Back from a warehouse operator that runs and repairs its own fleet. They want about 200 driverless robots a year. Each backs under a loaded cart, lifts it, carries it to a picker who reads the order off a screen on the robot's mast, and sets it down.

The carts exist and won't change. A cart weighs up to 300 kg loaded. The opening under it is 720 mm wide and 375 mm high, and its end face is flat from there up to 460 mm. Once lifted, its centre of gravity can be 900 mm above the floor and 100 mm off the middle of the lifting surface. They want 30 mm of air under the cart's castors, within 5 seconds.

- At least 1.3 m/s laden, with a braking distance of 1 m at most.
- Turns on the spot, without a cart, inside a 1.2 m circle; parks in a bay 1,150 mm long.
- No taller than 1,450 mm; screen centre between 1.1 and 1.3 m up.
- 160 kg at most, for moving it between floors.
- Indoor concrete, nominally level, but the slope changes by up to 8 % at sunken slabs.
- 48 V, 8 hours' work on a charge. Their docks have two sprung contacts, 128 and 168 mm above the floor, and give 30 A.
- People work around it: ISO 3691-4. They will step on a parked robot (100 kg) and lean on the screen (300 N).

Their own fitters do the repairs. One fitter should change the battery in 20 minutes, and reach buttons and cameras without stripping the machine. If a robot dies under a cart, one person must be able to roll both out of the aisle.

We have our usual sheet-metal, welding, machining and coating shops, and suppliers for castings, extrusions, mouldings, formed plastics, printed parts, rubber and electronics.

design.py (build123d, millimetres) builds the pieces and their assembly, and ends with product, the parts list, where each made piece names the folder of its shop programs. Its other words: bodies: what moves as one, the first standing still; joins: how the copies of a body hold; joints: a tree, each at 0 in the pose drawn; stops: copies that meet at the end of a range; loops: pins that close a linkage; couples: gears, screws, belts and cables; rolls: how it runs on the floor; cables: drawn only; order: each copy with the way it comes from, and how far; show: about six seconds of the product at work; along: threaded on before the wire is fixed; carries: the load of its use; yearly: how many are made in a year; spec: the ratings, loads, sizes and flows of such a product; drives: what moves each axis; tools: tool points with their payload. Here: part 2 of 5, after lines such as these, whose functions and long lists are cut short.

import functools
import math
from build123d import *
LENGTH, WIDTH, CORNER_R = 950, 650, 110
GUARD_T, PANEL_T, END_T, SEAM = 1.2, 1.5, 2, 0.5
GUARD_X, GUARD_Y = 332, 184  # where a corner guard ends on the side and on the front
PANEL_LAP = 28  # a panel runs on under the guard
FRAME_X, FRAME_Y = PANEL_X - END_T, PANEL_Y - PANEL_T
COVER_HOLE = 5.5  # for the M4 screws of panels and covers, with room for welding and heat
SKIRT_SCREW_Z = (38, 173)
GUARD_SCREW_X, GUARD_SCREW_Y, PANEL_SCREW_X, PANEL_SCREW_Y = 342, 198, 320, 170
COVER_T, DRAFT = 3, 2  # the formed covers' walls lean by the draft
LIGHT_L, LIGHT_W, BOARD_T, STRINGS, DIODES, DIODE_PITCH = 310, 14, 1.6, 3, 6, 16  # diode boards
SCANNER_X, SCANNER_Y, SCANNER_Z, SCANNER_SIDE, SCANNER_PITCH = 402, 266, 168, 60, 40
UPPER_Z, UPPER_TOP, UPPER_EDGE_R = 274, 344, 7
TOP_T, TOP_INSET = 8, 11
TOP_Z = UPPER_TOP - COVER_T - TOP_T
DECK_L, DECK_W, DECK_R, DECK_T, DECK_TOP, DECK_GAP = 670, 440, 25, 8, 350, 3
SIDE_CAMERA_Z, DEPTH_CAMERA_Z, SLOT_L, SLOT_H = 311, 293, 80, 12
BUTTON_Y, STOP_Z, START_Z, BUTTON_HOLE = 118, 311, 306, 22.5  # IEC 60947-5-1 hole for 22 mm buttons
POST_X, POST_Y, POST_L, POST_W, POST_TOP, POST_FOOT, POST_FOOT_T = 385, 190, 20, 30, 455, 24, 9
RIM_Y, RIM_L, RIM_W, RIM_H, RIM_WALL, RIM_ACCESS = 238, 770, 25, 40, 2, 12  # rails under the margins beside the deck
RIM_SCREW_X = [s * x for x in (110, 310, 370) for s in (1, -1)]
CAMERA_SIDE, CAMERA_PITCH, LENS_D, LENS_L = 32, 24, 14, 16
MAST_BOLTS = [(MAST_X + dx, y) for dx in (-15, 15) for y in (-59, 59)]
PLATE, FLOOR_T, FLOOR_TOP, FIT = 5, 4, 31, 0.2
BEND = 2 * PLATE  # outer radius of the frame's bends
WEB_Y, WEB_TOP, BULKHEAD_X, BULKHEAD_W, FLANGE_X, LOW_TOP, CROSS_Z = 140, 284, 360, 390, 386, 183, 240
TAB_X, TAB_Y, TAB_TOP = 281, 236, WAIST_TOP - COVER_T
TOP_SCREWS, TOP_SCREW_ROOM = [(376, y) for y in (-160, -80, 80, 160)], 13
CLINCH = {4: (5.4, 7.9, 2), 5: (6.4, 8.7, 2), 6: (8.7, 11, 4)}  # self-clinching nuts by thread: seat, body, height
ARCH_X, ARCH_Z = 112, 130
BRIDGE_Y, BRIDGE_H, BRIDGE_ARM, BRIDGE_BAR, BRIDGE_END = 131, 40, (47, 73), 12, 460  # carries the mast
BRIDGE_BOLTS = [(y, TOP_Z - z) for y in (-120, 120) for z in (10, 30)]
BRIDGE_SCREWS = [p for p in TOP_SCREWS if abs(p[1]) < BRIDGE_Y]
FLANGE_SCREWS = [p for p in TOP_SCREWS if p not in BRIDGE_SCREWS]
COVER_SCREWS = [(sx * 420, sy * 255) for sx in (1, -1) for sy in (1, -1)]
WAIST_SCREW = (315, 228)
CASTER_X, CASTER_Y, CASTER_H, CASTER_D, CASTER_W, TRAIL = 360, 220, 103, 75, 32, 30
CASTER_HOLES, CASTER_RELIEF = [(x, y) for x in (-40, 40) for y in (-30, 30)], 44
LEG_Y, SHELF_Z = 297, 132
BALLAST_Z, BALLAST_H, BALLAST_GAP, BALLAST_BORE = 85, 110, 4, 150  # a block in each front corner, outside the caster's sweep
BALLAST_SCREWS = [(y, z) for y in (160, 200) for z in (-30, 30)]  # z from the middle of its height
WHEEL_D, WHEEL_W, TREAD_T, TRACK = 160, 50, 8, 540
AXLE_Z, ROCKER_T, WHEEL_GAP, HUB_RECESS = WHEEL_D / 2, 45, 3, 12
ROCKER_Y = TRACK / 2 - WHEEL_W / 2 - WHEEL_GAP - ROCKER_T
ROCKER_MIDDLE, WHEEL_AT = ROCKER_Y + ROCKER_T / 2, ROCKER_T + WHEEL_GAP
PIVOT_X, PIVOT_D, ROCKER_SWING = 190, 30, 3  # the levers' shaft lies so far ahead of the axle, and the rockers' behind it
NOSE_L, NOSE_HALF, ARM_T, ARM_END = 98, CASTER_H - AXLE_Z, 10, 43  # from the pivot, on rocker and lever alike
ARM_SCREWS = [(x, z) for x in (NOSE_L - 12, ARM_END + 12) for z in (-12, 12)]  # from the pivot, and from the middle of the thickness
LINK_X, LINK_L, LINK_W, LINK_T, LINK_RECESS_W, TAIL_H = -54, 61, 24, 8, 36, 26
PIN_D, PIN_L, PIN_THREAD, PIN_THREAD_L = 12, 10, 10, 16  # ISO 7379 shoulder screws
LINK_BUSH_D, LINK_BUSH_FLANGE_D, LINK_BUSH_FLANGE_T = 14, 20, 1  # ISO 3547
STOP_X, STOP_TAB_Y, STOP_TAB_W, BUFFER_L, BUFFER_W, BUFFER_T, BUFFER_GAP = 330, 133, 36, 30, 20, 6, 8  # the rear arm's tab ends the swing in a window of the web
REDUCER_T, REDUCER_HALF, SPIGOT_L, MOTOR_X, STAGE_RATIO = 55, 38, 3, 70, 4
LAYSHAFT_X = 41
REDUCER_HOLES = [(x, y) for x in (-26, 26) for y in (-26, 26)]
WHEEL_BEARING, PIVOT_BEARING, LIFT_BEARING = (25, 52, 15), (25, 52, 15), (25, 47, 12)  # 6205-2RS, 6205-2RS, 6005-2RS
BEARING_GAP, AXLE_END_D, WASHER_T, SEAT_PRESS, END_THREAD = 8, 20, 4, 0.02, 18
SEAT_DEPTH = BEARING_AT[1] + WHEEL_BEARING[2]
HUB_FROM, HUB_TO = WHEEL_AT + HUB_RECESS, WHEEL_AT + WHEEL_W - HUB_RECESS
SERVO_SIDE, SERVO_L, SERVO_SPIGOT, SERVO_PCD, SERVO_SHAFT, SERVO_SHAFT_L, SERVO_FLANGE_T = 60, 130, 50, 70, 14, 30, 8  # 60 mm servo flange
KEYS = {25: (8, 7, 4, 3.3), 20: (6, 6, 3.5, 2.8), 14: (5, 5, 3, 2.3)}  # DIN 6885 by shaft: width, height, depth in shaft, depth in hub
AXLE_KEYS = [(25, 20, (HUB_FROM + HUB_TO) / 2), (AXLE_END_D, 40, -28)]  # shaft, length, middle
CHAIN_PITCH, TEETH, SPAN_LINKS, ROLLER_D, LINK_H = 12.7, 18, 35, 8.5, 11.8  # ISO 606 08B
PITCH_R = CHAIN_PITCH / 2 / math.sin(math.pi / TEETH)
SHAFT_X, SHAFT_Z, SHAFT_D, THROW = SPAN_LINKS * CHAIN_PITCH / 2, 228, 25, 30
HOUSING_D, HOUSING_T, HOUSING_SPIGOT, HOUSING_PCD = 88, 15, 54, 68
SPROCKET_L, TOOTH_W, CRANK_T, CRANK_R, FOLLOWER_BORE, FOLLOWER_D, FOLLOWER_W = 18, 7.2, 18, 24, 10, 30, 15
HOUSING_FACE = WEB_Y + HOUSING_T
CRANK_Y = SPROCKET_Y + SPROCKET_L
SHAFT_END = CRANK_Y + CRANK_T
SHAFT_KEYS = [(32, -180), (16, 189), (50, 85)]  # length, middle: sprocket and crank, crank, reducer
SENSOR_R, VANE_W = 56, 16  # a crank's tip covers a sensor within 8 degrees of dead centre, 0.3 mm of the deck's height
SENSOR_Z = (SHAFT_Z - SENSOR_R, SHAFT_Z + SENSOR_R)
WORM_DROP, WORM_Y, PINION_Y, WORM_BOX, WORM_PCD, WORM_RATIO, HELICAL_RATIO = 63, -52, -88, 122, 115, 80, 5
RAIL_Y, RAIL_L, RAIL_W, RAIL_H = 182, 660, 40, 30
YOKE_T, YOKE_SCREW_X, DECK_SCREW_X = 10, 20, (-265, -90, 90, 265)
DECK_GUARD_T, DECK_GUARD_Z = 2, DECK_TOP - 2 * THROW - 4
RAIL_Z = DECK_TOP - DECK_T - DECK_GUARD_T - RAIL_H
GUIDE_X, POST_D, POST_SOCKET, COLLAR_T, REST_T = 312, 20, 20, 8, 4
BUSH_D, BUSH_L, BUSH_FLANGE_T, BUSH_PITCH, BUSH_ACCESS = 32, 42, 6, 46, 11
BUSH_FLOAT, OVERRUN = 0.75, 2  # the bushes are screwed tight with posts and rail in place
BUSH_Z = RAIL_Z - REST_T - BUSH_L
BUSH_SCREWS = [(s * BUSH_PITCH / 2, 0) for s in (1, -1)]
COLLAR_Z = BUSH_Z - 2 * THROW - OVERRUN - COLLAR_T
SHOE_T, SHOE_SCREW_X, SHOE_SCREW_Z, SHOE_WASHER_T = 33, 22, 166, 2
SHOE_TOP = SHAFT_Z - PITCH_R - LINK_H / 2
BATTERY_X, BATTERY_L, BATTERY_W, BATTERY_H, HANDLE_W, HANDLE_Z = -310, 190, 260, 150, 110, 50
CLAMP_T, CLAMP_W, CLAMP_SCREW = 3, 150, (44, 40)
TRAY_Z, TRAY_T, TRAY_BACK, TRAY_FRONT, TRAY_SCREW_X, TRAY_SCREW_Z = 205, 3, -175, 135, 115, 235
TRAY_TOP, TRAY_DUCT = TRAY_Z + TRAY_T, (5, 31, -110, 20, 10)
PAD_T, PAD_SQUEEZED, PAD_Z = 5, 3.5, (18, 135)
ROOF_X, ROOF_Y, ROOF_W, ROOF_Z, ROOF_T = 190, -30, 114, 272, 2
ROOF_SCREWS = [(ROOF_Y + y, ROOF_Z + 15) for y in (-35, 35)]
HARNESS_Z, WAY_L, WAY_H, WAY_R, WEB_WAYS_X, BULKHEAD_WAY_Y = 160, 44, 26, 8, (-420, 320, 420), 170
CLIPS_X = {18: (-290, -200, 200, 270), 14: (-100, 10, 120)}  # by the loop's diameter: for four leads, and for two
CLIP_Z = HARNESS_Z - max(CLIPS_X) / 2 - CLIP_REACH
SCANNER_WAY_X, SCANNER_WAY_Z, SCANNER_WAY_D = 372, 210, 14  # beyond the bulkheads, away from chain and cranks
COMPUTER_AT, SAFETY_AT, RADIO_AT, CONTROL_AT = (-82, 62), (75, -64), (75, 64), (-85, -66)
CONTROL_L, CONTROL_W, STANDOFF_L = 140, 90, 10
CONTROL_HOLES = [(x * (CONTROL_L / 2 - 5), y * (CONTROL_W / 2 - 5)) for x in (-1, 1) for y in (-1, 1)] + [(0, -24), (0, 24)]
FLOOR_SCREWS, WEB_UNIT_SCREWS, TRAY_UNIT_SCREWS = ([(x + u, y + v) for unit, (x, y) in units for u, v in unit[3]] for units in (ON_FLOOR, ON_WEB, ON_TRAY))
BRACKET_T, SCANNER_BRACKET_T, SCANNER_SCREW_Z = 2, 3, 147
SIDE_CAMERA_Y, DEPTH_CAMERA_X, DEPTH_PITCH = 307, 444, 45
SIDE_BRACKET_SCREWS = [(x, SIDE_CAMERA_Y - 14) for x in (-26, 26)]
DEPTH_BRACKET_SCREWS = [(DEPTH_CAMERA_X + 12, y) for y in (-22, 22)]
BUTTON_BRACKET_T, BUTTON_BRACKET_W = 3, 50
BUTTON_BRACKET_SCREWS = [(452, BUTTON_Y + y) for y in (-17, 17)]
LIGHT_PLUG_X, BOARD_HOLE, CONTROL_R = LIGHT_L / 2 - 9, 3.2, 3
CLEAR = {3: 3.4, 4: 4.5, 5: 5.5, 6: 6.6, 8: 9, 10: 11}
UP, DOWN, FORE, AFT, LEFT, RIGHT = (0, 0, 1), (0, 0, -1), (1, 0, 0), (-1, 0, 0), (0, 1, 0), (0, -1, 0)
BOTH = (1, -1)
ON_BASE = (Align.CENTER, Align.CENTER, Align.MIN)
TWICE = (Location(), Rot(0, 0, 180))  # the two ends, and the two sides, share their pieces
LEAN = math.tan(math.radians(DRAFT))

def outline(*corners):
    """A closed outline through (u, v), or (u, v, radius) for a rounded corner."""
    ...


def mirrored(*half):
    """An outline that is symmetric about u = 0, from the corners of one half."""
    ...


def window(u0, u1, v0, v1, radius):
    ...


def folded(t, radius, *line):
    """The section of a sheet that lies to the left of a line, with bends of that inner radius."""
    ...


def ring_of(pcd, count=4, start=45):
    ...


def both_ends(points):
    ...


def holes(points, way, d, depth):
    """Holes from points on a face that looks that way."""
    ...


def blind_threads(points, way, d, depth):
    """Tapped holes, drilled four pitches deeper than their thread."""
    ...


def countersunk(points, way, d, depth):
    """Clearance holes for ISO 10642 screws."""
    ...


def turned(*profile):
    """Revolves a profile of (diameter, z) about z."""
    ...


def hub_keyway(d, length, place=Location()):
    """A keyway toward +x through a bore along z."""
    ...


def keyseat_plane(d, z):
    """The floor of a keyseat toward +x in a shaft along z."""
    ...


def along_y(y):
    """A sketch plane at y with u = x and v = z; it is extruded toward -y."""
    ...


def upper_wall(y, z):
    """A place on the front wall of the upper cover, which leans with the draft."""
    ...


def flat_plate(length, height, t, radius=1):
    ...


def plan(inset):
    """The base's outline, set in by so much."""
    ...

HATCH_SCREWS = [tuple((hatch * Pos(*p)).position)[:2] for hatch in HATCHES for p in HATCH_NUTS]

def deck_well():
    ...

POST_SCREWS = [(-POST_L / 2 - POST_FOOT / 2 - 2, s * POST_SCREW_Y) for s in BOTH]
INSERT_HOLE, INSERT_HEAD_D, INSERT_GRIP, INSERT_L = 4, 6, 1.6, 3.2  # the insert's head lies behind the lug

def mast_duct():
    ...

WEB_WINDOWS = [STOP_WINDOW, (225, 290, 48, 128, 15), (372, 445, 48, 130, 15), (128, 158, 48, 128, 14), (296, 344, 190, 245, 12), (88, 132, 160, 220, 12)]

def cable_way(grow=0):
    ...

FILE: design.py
def make_side_web():
    """Turned end for end, it serves the right side too."""
    inner, end, tab_end, tab_root = WEB_Y - PLATE, FRAME_X - BEND, BULKHEAD_X - PLATE - FIT, TAB_TOP - BEND
    with BuildPart() as web:
        extrude(along_y(WEB_Y) * mirrored(
            (ARCH_X, ARCH_Z, 15), (ARCH_X, FLOOR_TOP), (end, FLOOR_TOP), (end, LOW_TOP), (FLANGE_X, LOW_TOP, 15), (FLANGE_X, TOP_Z - PLATE),
            (BULKHEAD_X + 6, TOP_Z - PLATE), (BULKHEAD_X + FIT, TOP_Z - PLATE - 6), (BULKHEAD_X + FIT, CROSS_Z), (tab_end, CROSS_Z), (tab_end, tab_root),
            (TAB_X, tab_root), (TAB_X, tab_root - 6, 2), (TAB_X - 6, tab_root - 6, 2), (TAB_X - 6, WEB_TOP, 3), (SHAFT_X, SENSOR_Z[1] + 17, 40), (160, WEB_TOP, 10), (140, 250, 10)), PLATE)
        for s in BOTH:
            for x0, x1, *rest in WEB_WINDOWS:
                extrude(along_y(WEB_Y) * window(s * x0, s * x1, *rest), PLATE, mode=Mode.SUBTRACT)
            # a flange for the end panel, and a tab for the waist cover and a guide bush
            line = [(s * end, inner), (s * FRAME_X, inner), (s * FRAME_X, GUARD_Y + PANEL_LAP)]
            extrude(Plane.XY.offset(FLOOR_TOP) * bend_from(line), LOW_TOP - FLOOR_TOP)
            extrude(Plane.YZ.offset(s * TAB_X) * bend_from([(inner, tab_root), (inner, TAB_TOP), (TAB_Y, TAB_TOP)]), s * (tab_end - TAB_X))
            holes([(s * FRAME_X, GUARD_SCREW_Y, z) for z in SKIRT_SCREW_Z] + [(s * FRAME_X, PANEL_SCREW_Y, SKIRT_SCREW_Z[1])], (s, 0, 0), 4, PLATE)
            countersunk([(s * FRAME_X, y, BALLAST_Z + z) for y, z in BALLAST_SCREWS], (s, 0, 0), 5, PLATE)  # the front end's carry the ballast
            holes([(s * GUIDE_X, RAIL_Y, TAB_TOP)], UP, BUSH_D + 2 * BUSH_FLOAT, PLATE)
            holes([(s * GUIDE_X + x, RAIL_Y, TAB_TOP) for x, _ in BUSH_SCREWS], UP, 5, PLATE)
            holes([(s * WAIST_SCREW[0], WAIST_SCREW[1], TAB_TOP)], UP, 4, PLATE)
            holes([(s * PIVOT_X, WEB_Y, AXLE_Z)], LEFT, PIVOT_D + 2 * FIT, PLATE)
            holes([(s * SHAFT_X, WEB_Y, SHAFT_Z)], LEFT, HOUSING_SPIGOT + 0.4, PLATE)
            holes([(s * SHAFT_X + x, WEB_Y, SHAFT_Z + z) for x, z in ring_of(HOUSING_PCD, start=0)], LEFT, 5, PLATE)
            holes([(s * SHAFT_X + x, WEB_Y, SHAFT_Z + z) for x, z in ring_of(WORM_PCD)], LEFT, CLEAR[8], PLATE)
            holes([(s * SHAFT_X, WEB_Y, z) for z in SENSOR_Z], LEFT, 12.5, PLATE)
            holes([(s * SHOE_SCREW_X, WEB_Y, SHOE_SCREW_Z)], LEFT, 5, PLATE)
            holes([(s * TRAY_SCREW_X, WEB_Y, TRAY_SCREW_Z)], LEFT, CLEAR[5], PLATE)
        for x in WEB_WAYS_X:
            extrude(along_y(WEB_Y) * (Pos(x, HARNESS_Z) * cable_way()), PLATE, mode=Mode.SUBTRACT)
        holes([(SCANNER_WAY_X, WEB_Y, SCANNER_WAY_Z)], LEFT, SCANNER_WAY_D, PLATE)
        holes([(x, WEB_Y, z) for x, z in WEB_UNIT_SCREWS + [(x, CLIP_Z) for row in CLIPS_X.values() for x in row]], LEFT, 4, PLATE)
    return web.part


def bend_from(line):
    """The section of a frame flange from the start of its bend: the line is the bend's outside, from tangent to corner to tip."""
    start, corner, tip = (Vector(p) for p in line)
    on, out = (corner - start).normalized(), (tip - corner).normalized()
    centre = start + out * BEND
    with BuildSketch() as section:
        with BuildLine():
            TangentArc(start, centre + on * BEND, tangent=on)
            Polyline(centre + on * BEND, tip, tip - on * PLATE, centre + on * PLATE)
            TangentArc(start + out * PLATE, centre + on * PLATE, tangent=on)
            Line(start, start + out * PLATE)
        make_face()
    return section.sketch


SCANNER_BRACKET_SCREWS = [(BULKHEAD_X, SCANNER_Y + s * 20, SCANNER_SCREW_Z) for s in BOTH]


def bulkhead(top_edge, flanges, nuts):
    """What the front and the rear bulkhead have in common; they leave the caster arms room to swing."""
    inner, side = BULKHEAD_X - PLATE, FRAME_Y - BEND
    with BuildPart() as plate:
        extrude(Plane.YZ.offset(inner) * mirrored(
            (WEB_Y - PLATE - FIT, 214), (WEB_Y - PLATE - FIT, CROSS_Z), (WEB_Y + FIT, CROSS_Z), (WEB_Y + FIT, SHELF_Z), (LEG_Y, SHELF_Z), (LEG_Y, FLOOR_TOP),
            (side, FLOOR_TOP), (side, LOW_TOP), (BULKHEAD_W / 2, LOW_TOP, 12), (BULKHEAD_W / 2, TOP_Z - BEND), *top_edge), PLATE)
        extrude(Plane.YZ.offset(inner) * window(ROOF_Y - ROOF_W / 2 - 3, ROOF_Y + ROOF_W / 2 + 3, 240, ROOF_Z + 3, 6), PLATE, mode=Mode.SUBTRACT)  # cable way
        extrude(Plane.YZ.offset(inner) * window(45, 118, 232, 280, 12), PLATE, mode=Mode.SUBTRACT)
        for y0, y1 in flanges:
            extrude(along_y(y1) * bend_from([(inner, TOP_Z - BEND), (inner, TOP_Z), (FLANGE_X, TOP_Z)]), y1 - y0, dir=RIGHT)
        holes([(*p, TOP_Z) for p in nuts], UP, CLINCH[6][0], PLATE)
        holes([(inner, *p) for p in ROOF_SCREWS], AFT, 4, PLATE)
        for s in BOTH:
            extrude(Plane.YZ.offset(inner) * (Pos(s * BULKHEAD_WAY_Y, HARNESS_Z) * cable_way()), PLATE, mode=Mode.SUBTRACT)
            extrude(Plane.XY.offset(FLOOR_TOP) * bend_from([(BULKHEAD_X, s * side), (BULKHEAD_X, s * FRAME_Y), (PANEL_SCREW_X - 10, s * FRAME_Y)]), LOW_TOP - FLOOR_TOP)
            holes([(GUARD_SCREW_X, s * FRAME_Y, z) for z in SKIRT_SCREW_Z] + [(PANEL_SCREW_X, s * FRAME_Y, SKIRT_SCREW_Z[1])], (0, s, 0), 4, PLATE)
            holes([(x, s * y, z) for x, y, z in SCANNER_BRACKET_SCREWS], FORE, 5, PLATE)
    return plate.part


def make_bulkhead():
    """The front one: between its two flanges it stays flat for the mast's bridge."""
    root, relief = WEB_Y - PLATE, TOP_Z - BEND - 6
    top_edge = [(root, TOP_Z - BEND), (root, relief, 2), (root - PLATE, relief, 2), (root - PLATE, TOP_Z)]
    with BuildPart() as plate:
        add(bulkhead(top_edge, [(root, BULKHEAD_W / 2), (-BULKHEAD_W / 2, -root)], FLANGE_SCREWS))
        holes([(BULKHEAD_X, *p) for p in BRIDGE_BOLTS], FORE, CLEAR[8], PLATE)
    return plate.part


def make_rear_bulkhead():
    return bulkhead([], [(-BULKHEAD_W / 2, BULKHEAD_W / 2)], TOP_SCREWS)


PIVOT_END = ROCKER_Y + ROCKER_T - SEAM
PIVOT_PROFILE = [(PIVOT_D, ROCKER_Y), (24.99, ROCKER_Y), (24.99, PIVOT_END - 1), (23, PIVOT_END)]  # journals 25 h6


def make_pivot_shaft():
    """Welded through both webs; one carries the rockers and keeps the drive wheels in line, the other carries the levers."""
    with BuildPart() as shaft:
        turned((0, -PIVOT_END), *[(d, -z) for d, z in reversed(PIVOT_PROFILE)], *PIVOT_PROFILE, (0, PIVOT_END))
        for s in BOTH:
            blind_threads([(0, 0, s * PIVOT_END)], (0, 0, s), 8, END_THREAD)
    return shaft.part


BRIDGE_CORNER = 12


def bridge_outline():
    half = [(BULKHEAD_X, BRIDGE_Y, 2), (FLANGE_X, BRIDGE_Y, 3), (FLANGE_X, BRIDGE_ARM[1], BRIDGE_CORNER), (BRIDGE_END, BRIDGE_ARM[1], 4), (BRIDGE_END, BRIDGE_ARM[0], 4),
            (BULKHEAD_X + BRIDGE_BAR, BRIDGE_ARM[0], BRIDGE_CORNER)]
    return outline(*half, *[(x, -y, r) for x, y, r in reversed(half)])


def make_mast_bridge():
    """Bolted to the front bulkhead beside both webs; its arms reach under the mast's foot."""
    with BuildPart() as bridge:
        extrude(Plane.XY.offset(TOP_Z) * bridge_outline(), BRIDGE_H, dir=DOWN)
        holes([(FLANGE_X, *p) for p in BRIDGE_BOLTS], FORE, CLEAR[8], FLANGE_X - BULKHEAD_X)
        blind_threads([(*p, TOP_Z) for p in MAST_BOLTS], UP, 8, 20)
        blind_threads([(*p, TOP_Z) for p in BRIDGE_SCREWS], UP, 6, 15)
    return bridge.part


def make_top_plate():
    with BuildPart() as plate:
        extrude(plan(TOP_INSET), TOP_T)
        extrude(deck_well(), TOP_T, mode=Mode.SUBTRACT)
        extrude(mast_duct(), TOP_T, mode=Mode.SUBTRACT)
        for s in BOTH:
            for x0, x1 in ((-330, -205), (-155, -50), (50, 155), (205, 330)):
                extrude(window(x0, x1, s * 251, s * 299, 15), TOP_T, mode=Mode.SUBTRACT)
            holes([(x, s * RIM_Y, TOP_T) for x in RIM_SCREW_X], UP, 6, TOP_T)
        holes([(*p, TOP_T) for p in both_ends(TOP_SCREWS)], UP, CLEAR[6], TOP_T)
        holes([(*p, TOP_T) for p in HATCH_SCREWS], UP, COVER_HOLE, TOP_T)
        holes([(*p, TOP_T) for p in COVER_SCREWS + both_ends(SIDE_BRACKET_SCREWS + DEPTH_BRACKET_SCREWS + BUTTON_BRACKET_SCREWS)], UP, 4, TOP_T)
        holes([(POST_X + x, s * POST_Y + y, TOP_T) for x, y in POST_SCREWS for s in BOTH], UP, 5, TOP_T)
        holes([(*p, TOP_T) for p in MAST_BOLTS], UP, CLEAR[8], TOP_T)
    return plate.part


def make_rim_rail():
    """Lets the margin beside the deck bear a person's step."""
    with BuildPart() as rail:
        with BuildSketch(Plane.YZ):
            Rectangle(RIM_W, RIM_H)
            Rectangle(RIM_W - 2 * RIM_WALL, RIM_H - 2 * RIM_WALL, mode=Mode.SUBTRACT)
        extrude(amount=RIM_L / 2, both=True)
        holes([(x, 0, RIM_H / 2) for x in RIM_SCREW_X], UP, CLEAR[6], RIM_WALL)
        holes([(x, 0, -RIM_H / 2) for x in RIM_SCREW_X], DOWN, RIM_ACCESS, RIM_WALL)
    return rail.part


def make_ballast():
    """Keeps the front casters down when people lean on the screen or step on the tail. Top and bottom are alike, so it serves both sides."""
    face, low, foot, end = FRAME_X - PLATE, WEB_Y + 6, CASTER_X + 38, CASTER_X + 8
    corner = outline((foot, low), (face, low), (face, WIDTH / 2), (end, WIDTH / 2), (end, CASTER_Y), (foot, CASTER_Y))
    with BuildPart() as ballast:
        extrude(Plane.XY.offset(-BALLAST_H / 2) * (plan(BALLAST_GAP) & corner), BALLAST_H, dir=UP)
        holes([(CASTER_X, CASTER_Y, BALLAST_H / 2)], UP, BALLAST_BORE, BALLAST_H)
        blind_threads([(face, *p) for p in BALLAST_SCREWS], FORE, 5, 16)
    return ballast.part


# ======== Drive modules

NOSE = [(NOSE_L, NOSE_HALF, 3), (ARM_END - 6, NOSE_HALF, 12), (10, REDUCER_HALF, 30)]  # upper edge, from the tip to the pivot
ROCKER_OUTLINE = [*[(-PIVOT_X - x, y, r) for x, y, r in NOSE], (REDUCER_HALF, REDUCER_HALF, 14)]
ROCKER_POCKET_DEPTH, PIVOT_SEAT, AXLE_WAY = 36, PIVOT_BEARING[1] - SEAT_PRESS, WHEEL_BEARING[1] - 6
TAIL_PIN, TAIL_FROM, TAIL_RISE, TAIL_KNEE, TAIL_HEEL = (LINK_X - PIVOT_X, LINK_L), -38, -75, -150, -32  # the knee clears the rocker's end


def rocker_outline():
    return outline(*ROCKER_OUTLINE, *[(x, -y, r) for x, y, r in reversed(ROCKER_OUTLINE)])


def rocker_pocket():
    return window(36 - PIVOT_X, LINK_X - LINK_RECESS_W / 2 - 8, -29, 29, 8)


def link_recess():
    return window(LINK_X - LINK_RECESS_W / 2, LINK_X + LINK_RECESS_W / 2, -REDUCER_HALF - 14, REDUCER_HALF + 14, 11)


def pivot_and_nose(x, way):
    """Seats of two 6205 bearings at x, N7, and the holes for a caster arm that way from them."""
    holes([(x, 0, 0)], DOWN, PIVOT_SEAT, PIVOT_BEARING[2])
    holes([(x, 0, ROCKER_T)], UP, PIVOT_SEAT, PIVOT_BEARING[2])
    holes([(x, 0, 0)], DOWN, AXLE_WAY, ROCKER_T)
    holes([(x + way * u, NOSE_HALF, ROCKER_T / 2 + z) for u, z in ARM_SCREWS], LEFT, CLEAR[8], 2 * NOSE_HALF)


def seat_mouths(part):
    return [e for e in part.edges().filter_by(GeomType.CIRCLE) if e.is_closed and round(2 * e.radius) == PIVOT_BEARING[1] and round(e.arc_center.Z) in (0, ROCKER_T)]


def make_rocker():
    """Symmetric about its length, so that it serves both sides."""
    with BuildPart() as rocker:
        extrude(rocker_outline(), ROCKER_T, dir=UP)
        extrude(rocker_pocket(), ROCKER_POCKET_DEPTH, mode=Mode.SUBTRACT)
        extrude(link_recess(), PIN_L, mode=Mode.SUBTRACT)
        blind_threads([(LINK_X, 0, PIN_L)], DOWN, PIN_THREAD, PIN_THREAD_L + 4)
        holes([(0, 0, 0)], DOWN, WHEEL_BEARING[1], SEAT_DEPTH)  # seat of two 6205 bearings, H7
        holes([(0, 0, 0)], DOWN, AXLE_WAY, ROCKER_T)
        holes([(*p, 0) for p in REDUCER_HOLES], DOWN, CLEAR[6], ROCKER_T)
        pivot_and_nose(-PIVOT_X, -1)
        chamfer(seat_mouths(rocker), 0.5)
    return rocker.part


def lever_outline():
    tip, top, under = TAIL_PIN[0] - TAIL_H / 2, LINK_L + TAIL_H / 2, LINK_L - TAIL_H / 2
    tail = [(TAIL_RISE, REDUCER_HALF, 40), (TAIL_KNEE, top, 40), (tip, top, 12), (tip, under, 12), (TAIL_KNEE, under, 20), (TAIL_HEEL, -REDUCER_HALF, 30)]
    return outline(*NOSE, *tail, *[(x, -y, r) for x, y, r in reversed(NOSE)])


def tail_relief():
    return window(TAIL_PIN[0] - 26, TAIL_FROM, -REDUCER_HALF - 4, LINK_L + 23, 11)


def make_lever():
    """Drawn about its pivot, y up. Its tail reaches over the axle, and is thinned on both faces so that it serves both sides."""
    with BuildPart() as lever:
        extrude(lever_outline(), ROCKER_T, dir=UP)
        for z in (0, ROCKER_T - PIN_L):
            extrude(Plane.XY.offset(z) * tail_relief(), PIN_L, mode=Mode.SUBTRACT)
        holes([(*TAIL_PIN, ROCKER_T)], UP, PIN_THREAD, ROCKER_T)
        pivot_and_nose(0, 1)
        chamfer(seat_mouths(lever), 0.5)
    return lever.part


LINK_EYES = [(s * LINK_L / 2, 0) for s in BOTH]


def make_link():
    with BuildPart() as link:
        with BuildSketch():
            SlotCenterToCenter(LINK_L, LINK_W)
        extrude(amount=LINK_T)
        holes([(*p, LINK_T) for p in LINK_EYES], UP, LINK_BUSH_D, LINK_T)  # H7
    return link.part


def make_caster_arm():
    """Drawn for the rear left, about the caster's axis; turned over and round, it serves the other corners."""
    pivot, tab, tip, near = CASTER_X - PIVOT_X, CASTER_X - STOP_X, STOP_TAB_Y - CASTER_Y, ROCKER_Y - CASTER_Y
    waist, end, half = pivot - ARM_SCREWS[0][0], pivot - ARM_END, 44
    with BuildPart() as arm:
        extrude(outline((-54, -half, 8), (tab - STOP_TAB_W / 2, -half, 8), (tab - STOP_TAB_W / 2, tip, 3), (tab + STOP_TAB_W / 2, tip, 3), (tab + STOP_TAB_W / 2, -half, 8),
                        (waist, -half, 20), (end, near, 3), (end, near + ROCKER_T, 3), (waist, half, 20), (-54, half, 8)), ARM_T)
        holes([(0, 0, ARM_T)], UP, CASTER_RELIEF, ARM_T)
        holes([(*p, ARM_T) for p in CASTER_HOLES] + [(pivot - x, ROCKER_MIDDLE - CASTER_Y + z, ARM_T) for x, z in ARM_SCREWS], UP, 8, ARM_T)
    return arm.part


def sleeve(outside, bore, length):
    with BuildPart() as part:
        turned((bore, 0), (outside - 0.6, 0), (outside, 0.3), (outside, length - 0.3), (outside - 0.6, length), (bore, length))
    return part.part


def make_pivot_spacer():
    return sleeve(31, PIVOT_BEARING[0] + 0.2, ROCKER_T - 2 * PIVOT_BEARING[2])


def make_inner_spacer():
    return sleeve(31, WHEEL_BEARING[0] + 0.2, BEARING_GAP)


def make_outer_spacer():
    return sleeve(WHEEL_BEARING[1] - 0.2, 46, BEARING_GAP)


def make_end_washer():
    return sleeve(32, CLEAR[8], WASHER_T)


AXLE_FROM, AXLE_TO = -REDUCER_T + SEAM, HUB_TO - SEAM
# Bearing seats 25 k6; the ends slide into the hub and the reducer
AXLE_PROFILE = [(AXLE_END_D - 2, AXLE_FROM), (AXLE_END_D - 0.02, AXLE_FROM + 1), (AXLE_END_D - 0.02, SPIGOT_L + 1), (24, SPIGOT_L + 1), (25.01, SPIGOT_L + 2), (25.01, SEAT_DEPTH),
                (31, SEAT_DEPTH), (31, HUB_FROM), (24.98, HUB_FROM), (24.98, AXLE_TO - 1), (23, AXLE_TO)]


def make_axle():
    with BuildPart() as axle:
        turned((0, AXLE_FROM), *AXLE_PROFILE, (0, AXLE_TO))
        for d, length, z in AXLE_KEYS:
            with BuildSketch(keyseat_plane(d, z)):
                SlotOverall(length, KEYS[d][0])
            extrude(amount=d, mode=Mode.SUBTRACT)
        blind_threads([(0, 0, AXLE_FROM)], DOWN, 8, END_THREAD)
        blind_threads([(0, 0, AXLE_TO)], UP, 8, END_THREAD)
    return axle.part


HUB_D = WHEEL_D - 2 * TREAD_T
HUB_RIM, HUB_BORE, HUB_HOLE = HUB_D - 12, WHEEL_BEARING[0], 24
GROOVE_W, GROOVE_DEPTH, GROOVE_FROM_FACE = 4.15, 1.5, 14  # the tread keys into two grooves


def rim_grooves():
    with BuildPart() as grooves:
        for z in (GROOVE_FROM_FACE, WHEEL_W - GROOVE_FROM_FACE - GROOVE_W):
            turned((HUB_D - 2 * GROOVE_DEPTH, z), (HUB_D, z), (HUB_D, z + GROOVE_W), (HUB_D - 2 * GROOVE_DEPTH, z + GROOVE_W))
    return grooves.part


def hub_blank():
    near, far = HUB_RECESS, WHEEL_W - HUB_RECESS
    with BuildPart() as hub:
        turned((HUB_BORE, near + 0.5), (HUB_BORE + 1, near), (HUB_RIM, near), (HUB_RIM, 0), (HUB_D, 0), (HUB_D, WHEEL_W), (HUB_RIM, WHEEL_W), (HUB_RIM, far), (HUB_BORE, far))
    return hub.part


def make_wheel_hub():
    far = WHEEL_W - HUB_RECESS
    with BuildPart() as hub:
        add(hub_blank())
        add(rim_grooves(), mode=Mode.SUBTRACT)
        hub_keyway(HUB_BORE, WHEEL_W)
        holes([(*p, far) for p in ring_of(84, 6, 30)], UP, HUB_HOLE, far)
    return hub.part


def make_tyre():
    """Polyurethane of 92 Shore A, moulded onto the blasted and primed rim."""
    with BuildPart() as tyre:
        revolve(Plane.XZ * outline((HUB_D / 2, 0), (WHEEL_D / 2, 0, 4), (WHEEL_D / 2, WHEEL_W, 4), (HUB_D / 2, WHEEL_W)), Axis.Z)
        add(rim_grooves())
    return tyre.part


# ======== Lift

HOUSING_SEAT = HOUSING_T - LIFT_BEARING[2]


def make_bearing_housing():
    seat = LIFT_BEARING[1] - SEAT_PRESS  # for a 6005 bearing, N7
    with BuildPart() as housing:
        turned((42, -4), (HOUSING_SPIGOT - 1, -4), (HOUSING_SPIGOT, -3.5), (HOUSING_SPIGOT, 0), (HOUSING_D, 0), (HOUSING_D, HOUSING_T - 1), (HOUSING_D - 2, HOUSING_T),
               (seat + 1, HOUSING_T), (seat, HOUSING_T - 0.5), (seat, HOUSING_SEAT), (42, HOUSING_SEAT))
        countersunk([(*p, HOUSING_T) for p in ring_of(HOUSING_PCD, start=0)], UP, 5, HOUSING_T)
    return housing.part


def make_lift_shaft():
    with BuildPart() as shaft:
        turned((0, -SHAFT_END), (SHAFT_D - 1.6, -SHAFT_END), (SHAFT_D, -SHAFT_END + 0.8), (SHAFT_D, SHAFT_END - 0.8), (SHAFT_D - 1.6, SHAFT_END), (0, SHAFT_END))
        for length, z in SHAFT_KEYS:
            with BuildSketch(keyseat_plane(SHAFT_D, z)):
                SlotOverall(length, KEYS[SHAFT_D][0])
            extrude(amount=SHAFT_D, mode=Mode.SUBTRACT)
    return shaft.part


def make_shaft_spacer():
    return sleeve(31, SHAFT_D + 0.2, CRANK_Y - HOUSING_FACE)


def crank_outline():
    """The keyway lies toward +x; opposite lie the pin, and beyond it the tip that the sensors read."""
    half = [(CRANK_R, CRANK_R, CRANK_R - 6), (0, CRANK_R, 30), (-SENSOR_R - 6, VANE_W / 2 - 1, 3)]
    return outline(*[(x, -y, r) for x, y, r in reversed(half)], *half)


def make_crank():
    with BuildPart() as crank:
        extrude(crank_outline(), CRANK_T)
        holes([(0, 0, CRANK_T)], UP, SHAFT_D, CRANK_T)
        hub_keyway(SHAFT_D, CRANK_T)
        holes([(-THROW, 0, CRANK_T)], UP, FOLLOWER_BORE, CRANK_T)
        holes([(CRANK_R, 0, CRANK_T / 2)], FORE, 6, CRANK_R - SHAFT_D / 2)
    return crank.part


YOKE_H = RAIL_Z + RAIL_H - (SHAFT_Z - THROW)
SLOT_ROOM, SLOT_END_WALL = 4, 6  # beyond the roller's sweep, at each end
YOKE_SLOT = (2 * (THROW + SLOT_ROOM) + FOLLOWER_D, FOLLOWER_D + 0.1)
YOKE_SCREWS = [(s * YOKE_SCREW_X, YOKE_H - RAIL_H / 2) for s in BOTH]


def make_yoke():
    """Drawn about the middle of the slot in which the track roller runs."""
    reach, low = YOKE_SLOT[0] / 2 + SLOT_END_WALL, -FOLLOWER_D / 2 - 10
    with BuildPart() as yoke:
        extrude(mirrored((reach, low, 22), (reach, 22, 22), (YOKE_SCREW_X + 13, 70, 40), (YOKE_SCREW_X + 13, YOKE_H, 3)), YOKE_T)
        extrude(mirrored((26, 42, 6), (14, YOKE_H - RAIL_H - 6, 8)), YOKE_T, mode=Mode.SUBTRACT)
        with BuildSketch():
            SlotOverall(*YOKE_SLOT)
        extrude(amount=YOKE_T, mode=Mode.SUBTRACT)
        holes([(*p, YOKE_T) for p in YOKE_SCREWS], UP, CLEAR[8], YOKE_T)
    return yoke.part


DECK_GUARD_X, DECK_GUARD_Y = DECK_L / 2 - DECK_GUARD_T, DECK_W / 2 - DECK_GUARD_T


def make_deck_guard():
    """A band flush with the deck's edge, which keeps fingers out when the deck is up; its long flanges lie between deck and rails."""
    x, y, t, top, flange = DECK_GUARD_X, DECK_GUARD_Y, DECK_GUARD_T, DECK_TOP - DECK_T, DECK_L / 2 - DECK_R - 8
    with BuildPart() as guard:
        band = folded(t, DECK_R - t, (-x, SEAM / 2), (-x, y), (x, y), (x, -y), (-x, -y), (-x, -SEAM / 2))
        extrude(Plane.XY.offset(DECK_GUARD_Z) * band, top - 2 * t - DECK_GUARD_Z, dir=UP)
        for turn in TWICE:
            extrude(turn * Plane.YZ.location * folded(t, t, (RAIL_Y - RAIL_W / 2, top - t), (y, top - t), (y, DECK_GUARD_Z)), flange, both=True)
            extrude(turn * Plane.XZ.location * folded(t, t, (x - 18, top - t), (x, top - t), (x, DECK_GUARD_Z)), RAIL_Y - RAIL_W / 2 - 4, both=True)
        with Locations((-x, 0, top)):  # the seam, welded and ground flush
            Box(2 * DECK_R, SEAM, 2 * (top - DECK_GUARD_Z), mode=Mode.SUBTRACT)
        holes([(u, s * RAIL_Y, top) for u in DECK_SCREW_X for s in BOTH], UP, CLEAR[8], t)
    return guard.part


def make_deck_rail():
    with BuildPart() as rail:
        Box(RAIL_L, RAIL_W, RAIL_H, align=ON_BASE)
        holes([(s * GUIDE_X, 0, 0) for s in BOTH], DOWN, POST_D, POST_SOCKET)
        countersunk([(s * GUIDE_X, 0, RAIL_H) for s in BOTH], UP, 8, RAIL_H)
        holes([(s * (GUIDE_X - BUSH_PITCH / 2), 0, RAIL_H) for s in BOTH], UP, BUSH_ACCESS, RAIL_H)  # to the bushes' inner screws
        holes([(x, 0, RAIL_H) for x in DECK_SCREW_X], UP, 8, RAIL_H)
        blind_threads([(s * SHAFT_X + x, RAIL_W / 2, RAIL_H / 2) for x, _ in YOKE_SCREWS for s in BOTH], LEFT, 8, 18)
    return rail.part


POST_LENGTH = RAIL_Z + POST_SOCKET - COLLAR_Z
POST_RUN, COLLAR_D = POST_D - 0.02, 27


def make_guide_post():
    with BuildPart() as post:
        turned((0, 0), (COLLAR_D, 0), (COLLAR_D, COLLAR_T), (POST_RUN, COLLAR_T), (POST_RUN, POST_LENGTH - 1), (POST_RUN - 2, POST_LENGTH), (0, POST_LENGTH))
        blind_threads([(0, 0, POST_LENGTH)], UP, 8, END_THREAD)
    return post.part


REST_D, REST_BORE = BUSH_D, POST_D + 1


def make_deck_rest():
    with BuildPart() as rest:
        Cylinder(REST_D / 2, REST_T, align=ON_BASE)
        Hole(REST_BORE / 2)
    return rest.part


def shoe_slots():
    with BuildSketch() as slots:
        with Locations((SHOE_SCREW_X, -7.5), (-SHOE_SCREW_X, -7.5)):
            SlotOverall(27, 7, rotation=90)
    return slots.faces()


def shoe_outline():
    top = SHOE_TOP - SHOE_SCREW_Z
    return mirrored((40, -27, 4), (40, top - 6, 4), (18, top, 40))

def make_chain_shoe():
    """Takes up the slack strand, which is always the lower one; it slides on its slots."""
    with BuildPart() as shoe:
        extrude(shoe_outline(), SHOE_T)
        for slot in shoe_slots():
            extrude(slot, SHOE_T, dir=UP, mode=Mode.SUBTRACT)
    return shoe.part


# ======== Carriers of the electrics

CLAMP_X = BATTERY_L / 2 + PAD_SQUEEZED
CLAMP_PLACES = [Pos(BATTERY_X, 0, FLOOR_TOP) * turn * Pos(CLAMP_X, 0) for turn in TWICE]
CLAMP_SCREWS = [(BATTERY_X + s * (CLAMP_X + CLAMP_SCREW[0]), t * CLAMP_SCREW[1]) for s in BOTH for t in BOTH]


def make_battery_clamp():
    """Its pads press the battery's end and its lip stays clear, so that the battery is free once the rear clamp is off."""
    lip = BATTERY_H + SEAM
    with BuildPart() as clamp:
        extrude(Plane.XZ * folded(CLAMP_T, CLAMP_T, (-24, lip), (0, lip), (0, 0), (CLAMP_SCREW[0] + 9, 0)), CLAMP_W / 2, both=True)
        extrude(Plane.YZ * window(-HANDLE_W / 2 - 4, HANDLE_W / 2 + 4, 32, BATTERY_H - 30, 8), CLAMP_T, mode=Mode.SUBTRACT)
        holes([(CLAMP_SCREW[0], s * CLAMP_SCREW[1], CLAMP_T) for s in BOTH], UP, CLEAR[6], CLAMP_T)
    return clamp.part


def make_cable_guard():
    """Holds the cables over the lift shaft and 15 mm under the deck's guard; ties go through its slots."""
    t, wall, top = ROOF_T, BULKHEAD_X - PLATE, ROOF_Z + ROOF_T
    left, right, end = ROOF_Y + ROOF_W / 2, ROOF_Y - ROOF_W / 2, wall - 3 * t
    with BuildPart() as guard:
        extrude(Plane.YZ.offset(ROOF_X) * folded(t, t, (left, top - 18), (left, top), (right, top), (right, top - 18)), end - ROOF_X, dir=FORE)
        extrude(along_y(ROOF_Y) * folded(t, t, (end, ROOF_Z), (wall, ROOF_Z), (wall, ROOF_SCREWS[0][1] + 7)), ROOF_W / 2 - 10, both=True)
        with BuildSketch(Plane.XY.offset(ROOF_Z)):
            with Locations(((ROOF_X + end) / 2 - 10, ROOF_Y)), GridLocations(55, 24, 3, 5):
                SlotOverall(8, 3)
        extrude(amount=t, mode=Mode.SUBTRACT)
        holes([(wall, *p) for p in ROOF_SCREWS], FORE, CLEAR[4], t)
    return guard.part


TRAY_Y, STANDOFF_SEAT = WEB_Y - PLATE - FIT, 4.2


def make_tray():
    rim = TRAY_SCREW_Z + 10
    with BuildPart() as tray:
        extrude(Plane.YZ.offset(TRAY_BACK) * folded(TRAY_T, TRAY_T, (-TRAY_Y, rim), (-TRAY_Y, TRAY_Z), (TRAY_Y, TRAY_Z), (TRAY_Y, rim)), TRAY_FRONT - TRAY_BACK)
        extrude(Plane.XY.offset(TRAY_Z) * window(*TRAY_DUCT), TRAY_T, mode=Mode.SUBTRACT)  # cable way
        extrude(Plane.XZ * window(20 - TRAY_SCREW_X, TRAY_SCREW_X - 20, TRAY_SCREW_Z - 8, rim + 10, 5), TRAY_Y, both=True, mode=Mode.SUBTRACT)  # clears the contactors' screws
        holes([(*p, TRAY_TOP) for p in TRAY_UNIT_SCREWS], UP, CLINCH[4][0], TRAY_T)
        holes([(CONTROL_AT[0] + x, CONTROL_AT[1] + y, TRAY_TOP) for x, y in CONTROL_HOLES], UP, STANDOFF_SEAT, TRAY_T)  # for self-clinching M3 standoffs
        holes([(s * TRAY_SCREW_X, TRAY_Y, TRAY_SCREW_Z) for s in BOTH], LEFT, CLINCH[5][0], 2 * TRAY_Y)
    return tray.part


def make_control_board():
    with BuildPart() as board:
        add(flat_plate(CONTROL_L, CONTROL_W, BOARD_T, CONTROL_R))
        holes([(*p, BOARD_T) for p in CONTROL_HOLES], UP, BOARD_HOLE, BOARD_T)
    return board.part


SCANNER_SCREWS = ring_of(SCANNER_PITCH * math.sqrt(2), start=0)[1::2]


def make_scanner_bracket():
    """Drawn about the middle of the scanner's base."""
    wall = BULKHEAD_X - SCANNER_X
    with BuildPart() as bracket:
        extrude(Plane.XZ * folded(SCANNER_BRACKET_T, SCANNER_BRACKET_T, (34, 0), (wall, 0), (wall, SCANNER_SCREW_Z - 10 - SCANNER_Z)), 36, both=True)
        extrude(outline((wall, -36), (34, -36, 20), (34, 36, 20), (wall, 36)), -SCANNER_Z, mode=Mode.INTERSECT)
        holes([(*p, 0) for p in SCANNER_SCREWS], UP, CLEAR[4], SCANNER_BRACKET_T)
        holes([(0, 0, 0)], UP, 22, SCANNER_BRACKET_T)  # for the plug
        holes([(wall, y - SCANNER_Y, z - SCANNER_Z) for _, y, z in SCANNER_BRACKET_SCREWS], AFT, CLEAR[5], SCANNER_BRACKET_T)
    return bracket.part


CAMERA_SCREWS = [(s * CAMERA_PITCH / 2, s * CAMERA_PITCH / 2) for s in BOTH]


def make_side_camera_bracket():
    """Drawn on the camera's face: y up, z outward."""
    top = TOP_Z - SIDE_CAMERA_Z
    with BuildPart() as bracket:
        extrude(Plane.YZ * folded(BRACKET_T, BRACKET_T, (top, -22), (top, BRACKET_T), (-18, BRACKET_T)), 33, both=True)
        holes([(0, 0, BRACKET_T)], UP, LENS_D + 1, BRACKET_T)
        holes([(*p, BRACKET_T) for p in CAMERA_SCREWS], UP, CLEAR[3], BRACKET_T)
        holes([(x, top, y - SIDE_CAMERA_Y) for x, y in SIDE_BRACKET_SCREWS], LEFT, CLEAR[4], BRACKET_T)
    return bracket.part


def make_depth_camera_bracket():
    """Drawn on the camera's back: y up, z outward."""
    top = TOP_Z - DEPTH_CAMERA_Z
    with BuildPart() as bracket:
        extrude(Plane.YZ * folded(BRACKET_T, BRACKET_T, (-10, -BRACKET_T), (top, -BRACKET_T), (top, 19)), 32, both=True)
        holes([(s * DEPTH_PITCH / 2, 0, 0) for s in BOTH], UP, CLEAR[3], BRACKET_T)
        holes([(y, top, x - DEPTH_CAMERA_X) for x, y in DEPTH_BRACKET_SCREWS], LEFT, CLEAR[4], BRACKET_T)
    return bracket.part


def make_button_bracket():
    """Leads a blow on a stop button past the cover into the top plate."""
    t = BUTTON_BRACKET_T
    low, top = ((LENGTH / 2 - COVER_T - (z - UPPER_Z) * LEAN, z) for z in (STOP_Z - 17, TOP_Z))
    with BuildPart() as bracket:
        extrude(Plane.XZ * folded(t, t, low, top, (BUTTON_BRACKET_SCREWS[0][0] - 8, TOP_Z)), BUTTON_BRACKET_W / 2, both=True)
        with Locations(upper_wall(0, STOP_Z)):
            Hole(BUTTON_HOLE / 2, COVER_T + t + 1)
        holes([(x, y - BUTTON_Y, TOP_Z) for x, y in BUTTON_BRACKET_SCREWS], UP, COVER_HOLE, t)
    return bracket.part


# ======== Standard parts

def hex_socket(across, top, depth):
    with BuildSketch() as socket:
        RegularPolygon(across / 2, 6, major_radius=False)
    extrude(Plane.XY.offset(top) * socket.sketch, -depth, mode=Mode.SUBTRACT)


def shank(d, length):
    return (0, -length), (0.8 * d, -length), (d, 0.1 * d - length)


@functools.cache
def cap_screw(d, length):
    """ISO 4762"""
    head, key = {3: (5.5, 2.5), 4: (7, 3), 5: (8.5, 4), 6: (10, 5), 8: (13, 6)}[d]
    with BuildPart() as screw:
        turned(*shank(d, length), (d, 0), (head, 0), (head, 0.9 * d), (0.9 * head, d), (0, d))
        hex_socket(key, d, 0.55 * d)
    return screw.part


@functools.cache
def button_screw(d, length):
    """ISO 7380"""
    head, key, high = *{3: (5.7, 2), 4: (7.6, 2.5), 5: (9.5, 3), 6: (10.5, 4), 8: (14, 5), 10: (17.5, 6)}[d], 0.55 * d
    with BuildPart() as screw:
        turned(*shank(d, length), (d, 0), (head, 0), (head, 0.15 * high), (0.85 * head, 0.55 * high), (0.5 * head, high), (0, high))
        hex_socket(key, high, 0.6 * high)
    return screw.part


@functools.cache
def sunk_screw(d, length):
    """ISO 10642"""
    with BuildPart() as screw:
        turned(*shank(d, length), (d, -0.62 * d), (2.24 * d, 0), (0, 0))
        hex_socket({5: 3, 8: 5}[d], 0, 0.44 * d)
    return screw.part


def set_screw(d, length):
    """ISO 4026"""
    with BuildPart() as screw:
        turned(*shank(d, length), (d, 0), (0, 0))
        hex_socket(d / 2, 0, d / 2)
    return screw.part


def shoulder_screw():
    """ISO 7379; its shoulder seats on z = 0."""
    run = PIN_D - 0.04
    with BuildPart() as screw:
        turned(*shank(PIN_THREAD, PIN_THREAD_L), (PIN_THREAD, 0), (run, 0), (run, PIN_L), (18, PIN_L), (18, PIN_L + 7), (16, PIN_L + 8), (0, PIN_L + 8))
        hex_socket(6, PIN_L + 8, 5)
    return screw.part


def nut(d, across, high, insert=0):
    with BuildPart() as part:
        with BuildSketch():
            RegularPolygon(across / 2, 6, major_radius=False)
            Circle(d / 2, mode=Mode.SUBTRACT)
        extrude(amount=high)
        if insert:
            turned((d, high), (across - 1, high), (across - 3.2, high + insert), (d, high + insert))
    return part.part


def round_part(*profile):
    with BuildPart() as part:
        turned(*profile)
    return part.part


def ring(outside, bore, low, high):
    return round_part((bore, low), (outside, low), (outside, high), (bore, high))


def clinch_nut(d):
    seat, body, high = CLINCH[d]
    return round_part((d, -0.9), (seat, -0.9), (seat, 0), (body, 0), (body, high), (d, high))


def headed_insert():
    return round_part((3, -INSERT_L), (INSERT_HEAD_D, -INSERT_L), (INSERT_HEAD_D, -INSERT_GRIP), (INSERT_HOLE, -INSERT_GRIP), (INSERT_HOLE, 0), (3, 0))


def clinch_stud(length):
    return round_part((0, 0), (5, 0), (5, length - 0.6), (3.8, length), (0, length))


def bearing_rings(bore, outside, width):
    race = bore + 0.32 * (outside - bore)
    return ring(race, bore, 0, width), ring(outside, race + 0.6, 0, width)


def key(shaft, length):
    """DIN 6885 A, lying on z = 0"""
    with BuildPart() as part:
        with BuildSketch():
            SlotOverall(length, KEYS[shaft][0])
        extrude(amount=KEYS[shaft][1])
    return part.part



SERVO_HOLES = ring_of(SERVO_PCD)
MOTOR_SOCKETS = [(SERVO_SIDE / 2, 0, -100), (SERVO_SIDE / 2, 0, -120), (-SERVO_SIDE / 2, 0, -120)]  # power, encoder, brake
GEAR_GAP, SLEEVE_L, PINION_W = 0.3, SERVO_SHAFT_L + 2, 14
INPUT_DEPTH = SLEEVE_L + PINION_W + 0.05


def make_servo_motor():
    """The flange lies on z = 0, the body below it; brake and encoder are in its rear end."""
    half = SERVO_SIDE / 2
    with BuildPart() as motor:
        extrude(window(-half, half, -half, half, 4), -SERVO_L)
        with BuildSketch(Plane.XY.offset(-SERVO_FLANGE_T)):
            with Locations(*[(1.1 * x, 1.1 * y) for x, y in SERVO_HOLES]):
                RectangleRounded(17, 17, 6)
        extrude(amount=-SERVO_L, mode=Mode.SUBTRACT)
        Cylinder(SERVO_SPIGOT / 2, 3, align=ON_BASE)
        with Locations(*MOTOR_SOCKETS):
            Box(16, 22, 14)
        holes([(*p, 0) for p in SERVO_HOLES], UP, CLEAR[5], SERVO_FLANGE_T)
        holes([(0, 0, 3)], UP, SERVO_SHAFT + 0.1, SERVO_L - 4)
        holes([(0, 0, -16)], UP, 31, 62)
        holes([(0, 0, -90)], UP, 45, 8)
        holes([(0, 0, -112)], UP, 33, 5)
    return motor.part


def make_servo_rotor():
    """Shaft, magnets, brake disc and encoder disc."""
    d = SERVO_SHAFT
    steps = [(d, -120), (d, -116), (32, -116), (32, -113), (d, -113), (d, -97), (44, -97), (44, -91), (d, -91), (d, -77), (30, -77), (30, -17), (d, -17), (d, SERVO_SHAFT_L - 1), (d - 2, SERVO_SHAFT_L)]
    with BuildPart() as rotor:
        turned((0, -120), *steps, (0, SERVO_SHAFT_L))
        with BuildSketch(keyseat_plane(d, 17)):  # its key
            SlotOverall(20, KEYS[d][0])
        extrude(amount=KEYS[d][1])
    return rotor.part


def pinion_and_sleeve(pinion):
    """A reducer's input, keyed to the motor's shaft; z = 0 is the motor's flange."""
    with BuildPart() as part:
        turned((SERVO_SHAFT, 5), (22, 5), (22, SLEEVE_L), (pinion, SLEEVE_L), (pinion, SLEEVE_L + PINION_W), (0, SLEEVE_L + PINION_W), (0, SERVO_SHAFT_L), (SERVO_SHAFT, SERVO_SHAFT_L))
        hub_keyway(SERVO_SHAFT, SERVO_SHAFT_L)
    return part.part


OUTPUT_GEAR, LAY_GEAR = 2 * LAYSHAFT_X * STAGE_RATIO / (STAGE_RATIO + 1), 2 * (MOTOR_X - LAYSHAFT_X) * STAGE_RATIO / (STAGE_RATIO + 1)
HOLLOW_D = 32


def make_wheel_reducer():
    with BuildPart() as case:
        extrude(window(-REDUCER_HALF, MOTOR_X + 34, -REDUCER_HALF, REDUCER_HALF, 14), -REDUCER_T)
        Cylinder(WHEEL_BEARING[1] / 2 - 0.02, SPIGOT_L, align=ON_BASE)
        holes([(0, 0, SPIGOT_L)], UP, 46, SPIGOT_L)
        holes([(0, 0, 0)], UP, HOLLOW_D + 0.1, REDUCER_T)
        holes([(0, 0, -30)], UP, OUTPUT_GEAR + 2, 20)
        holes([(LAYSHAFT_X, 0, -5)], UP, 10.1, 46)
        holes([(LAYSHAFT_X, 0, -9)], UP, LAY_GEAR + 2, 14)
        holes([(LAYSHAFT_X, 0, -23)], UP, OUTPUT_GEAR / STAGE_RATIO + 2, 27)
        holes([(MOTOR_X, 0, -REDUCER_T)], DOWN, SERVO_SPIGOT + 0.05, 3.5)
        holes([(MOTOR_X, 0, -REDUCER_T)], DOWN, 22.1, INPUT_DEPTH)
        holes([(*p, 0) for p in REDUCER_HOLES], UP, 6, 13)
        holes([(MOTOR_X + x, y, -REDUCER_T) for x, y in SERVO_HOLES], DOWN, 5, 11)
    return case.part


def hollow_shaft(bore, outside, low, high, gear, gear_low, gear_high):
    with BuildPart() as shaft:
        turned((bore, low), (outside, low), (outside, gear_low), (gear, gear_low), (gear, gear_high), (outside, gear_high), (outside, high), (bore, high))
        hub_keyway(bore, high - low, Pos(0, 0, low))
    return shaft.part


def make_wheel_reducer_output():
    return hollow_shaft(AXLE_END_D, HOLLOW_D, -REDUCER_T, SPIGOT_L, OUTPUT_GEAR - GEAR_GAP, -49, -31)


def make_wheel_reducer_layshaft():
    pinion, gear = OUTPUT_GEAR / STAGE_RATIO - GEAR_GAP, LAY_GEAR - GEAR_GAP
    return round_part((0, -50.9), (10, -50.9), (10, -49), (pinion, -49), (pinion, -22), (gear, -22), (gear, -10), (10, -10), (10, -5.1), (0, -5.1))


WORM_D, WORM_L, WORM_W, WORM_HOLLOW_D = 26, 72, 100, 40
LIFT_GEAR = 2 * (WORM_Y - PINION_Y) * HELICAL_RATIO / (HELICAL_RATIO + 1)


def make_lift_reducer():
    """Size 63 worm gear with a helical first stage; drawn on the shaft's axis, with its mounting face on y = 0."""
    with BuildPart() as case:
        with BuildSketch(along_y(0)):
            Circle(WORM_PCD / 2 + 8)
        extrude(amount=8)
        extrude(along_y(-8) * outline((-WORM_L, -WORM_DROP - 36, 8), (WORM_L, -WORM_DROP - 36, 8), (WORM_L, WORM_L, 60), (-WORM_L, WORM_L, 60)), WORM_W - 12)
        extrude(Plane.YZ.offset(-WORM_BOX) * window(PINION_Y - 33, WORM_Y + 36, -WORM_DROP - 35, -WORM_DROP + 35, 12), WORM_BOX - WORM_L)
        with BuildSketch(along_y(4 - WORM_W)):  # cooling ribs
            with GridLocations(0, 16, 1, 5):
                Rectangle(110, 4)
            Circle(34, mode=Mode.SUBTRACT)
            Circle(30)
        extrude(amount=3)
        holes([(0, 0, 0)], LEFT, 80, 2)
        holes([(0, 0, 0)], LEFT, WORM_HOLLOW_D + 0.1, WORM_W)
        holes([(0, WORM_Y + 16, 0)], LEFT, 2 * WORM_DROP - WORM_D + 4, 32)
        holes([(WORM_L - 6, WORM_Y, -WORM_DROP)], FORE, 20.1, 2 * WORM_L + 6)
        holes([(40, WORM_Y, -WORM_DROP)], FORE, WORM_D + 4, 80)
        holes([(SLEEVE_L + PINION_W + 0.5 - WORM_BOX, WORM_Y, -WORM_DROP)], FORE, LIFT_GEAR + 3, PINION_W)
        holes([(-WORM_BOX, PINION_Y, -WORM_DROP)], AFT, SERVO_SPIGOT + 0.05, 3.5)
        holes([(-WORM_BOX, PINION_Y, -WORM_DROP)], AFT, 22.1, INPUT_DEPTH)
        holes([(x, 0, z) for x, z in ring_of(WORM_PCD)], LEFT, 8, 14)
        holes([(-WORM_BOX, PINION_Y + y, z - WORM_DROP) for y, z in SERVO_HOLES], AFT, 5, 11)
    return case.part


def make_lift_reducer_output():
    return hollow_shaft(SHAFT_D, WORM_HOLLOW_D, -WORM_W, 0, 2 * WORM_DROP - WORM_D - GEAR_GAP, WORM_Y - 14, WORM_Y + 14)


def make_lift_reducer_worm():
    gear, worm, face = LIFT_GEAR - GEAR_GAP, WORM_D - GEAR_GAP, SLEEVE_L + 1 - WORM_BOX
    return round_part((0, face), (gear, face), (gear, face + 13), (20, face + 13), (20, -38), (worm, -38), (worm, 38), (20, 38), (20, WORM_L - 6.1), (0, WORM_L - 6.1))


def make_sprocket():
    """ISO 606 08B-1 with a hub on one side, bought bored and keyed, the hub faced to length."""
    with BuildPart() as sprocket:
        with BuildSketch():
            Circle(PITCH_R + 2.5)
            with PolarLocations(PITCH_R, TEETH):
                Circle(ROLLER_D / 2 + 0.2, mode=Mode.SUBTRACT)
        extrude(amount=TOOTH_W)
        Cylinder(28, SPROCKET_L, align=ON_BASE)
        Cylinder(PITCH_R - LINK_H / 2 - 0.1, TOOTH_W + 3.4, align=ON_BASE)
        holes([(0, 0, 0)], DOWN, SHAFT_D, SPROCKET_L)
        hub_keyway(SHAFT_D, SPROCKET_L)
    return sprocket.part


def make_chain():
    """ISO 606 08B-1, 88 links: two rows of link plates, and the rollers of the free strands."""
    with BuildPart() as chain:
        for z in (-6.5, 3.9):
            with BuildSketch(Plane.XY.offset(z)):
                SlotCenterToCenter(2 * SHAFT_X, 2 * PITCH_R + LINK_H)
                SlotCenterToCenter(2 * SHAFT_X, 2 * PITCH_R - LINK_H, mode=Mode.SUBTRACT)
            extrude(amount=2.6)
        with GridLocations(CHAIN_PITCH, 2 * PITCH_R, SPAN_LINKS - 3, 2):
            Cylinder(ROLLER_D / 2, 7.8)
    return chain.part


def make_follower_inner():
    """Track roller NATR10, 10 x 30 x 15: the inner ring with its side washers."""
    bore, w = FOLLOWER_BORE + 0.05, FOLLOWER_W
    return round_part((bore, 0), (23, 0), (23, 2), (16, 2), (16, w - 2), (23, w - 2), (23, w), (bore, w))


def make_follower_roller():
    w = FOLLOWER_W
    return round_part((16.06, 2.05), (23.2, 2.05), (23.2, 0.5), (FOLLOWER_D, 0.5), (FOLLOWER_D, w - 0.5), (23.2, w - 0.5), (23.2, w - 2.05), (16.06, w - 2.05))


def make_guide_bush():
    """Linear plain bearing with a pilot flange; its dry-running liner tilts half a degree in the housing."""
    low = BUSH_Z - TAB_TOP
    with BuildPart() as bush:
        with BuildSketch():
            SlotOverall(BUSH_PITCH + 13, BUSH_D + 4)
        extrude(amount=BUSH_FLANGE_T)
        turned((0, low), (BUSH_D - 1, low), (BUSH_D, low + 0.5), (BUSH_D, low + BUSH_L), (0, low + BUSH_L))
        holes([(0, 0, low)], DOWN, POST_D + 0.06, BUSH_L)
        holes([(*p, BUSH_FLANGE_T) for p in BUSH_SCREWS], UP, CLEAR[6], BUSH_FLANGE_T)
    return bush.part


def make_link_bush():
    """The flange lies on z = 0."""
    d, flange, t = LINK_BUSH_D, LINK_BUSH_FLANGE_D, LINK_BUSH_FLANGE_T
    return round_part((PIN_D + 0.02, -LINK_T), (d - 0.8, -LINK_T), (d, 0.6 - LINK_T), (d, 0), (flange, 0), (flange, t), (PIN_D + 0.02, t))


CASTER_TOP_T, RACE_Z = 4, 90


def make_caster_mount():
    with BuildPart() as mount:
        extrude(Plane.XY.offset(CASTER_H) * window(-50, 50, -42.5, 42.5, 8), -CASTER_TOP_T)
        turned((0, RACE_Z - 9), (30, RACE_Z - 9), (30, RACE_Z - 6), (16, RACE_Z - 6), (16, RACE_Z), (62, RACE_Z), (62, CASTER_H - 1), (0, CASTER_H - 1))
        holes([(*p, CASTER_H) for p in CASTER_HOLES], UP, CLEAR[8], CASTER_TOP_T)
    return mount.part
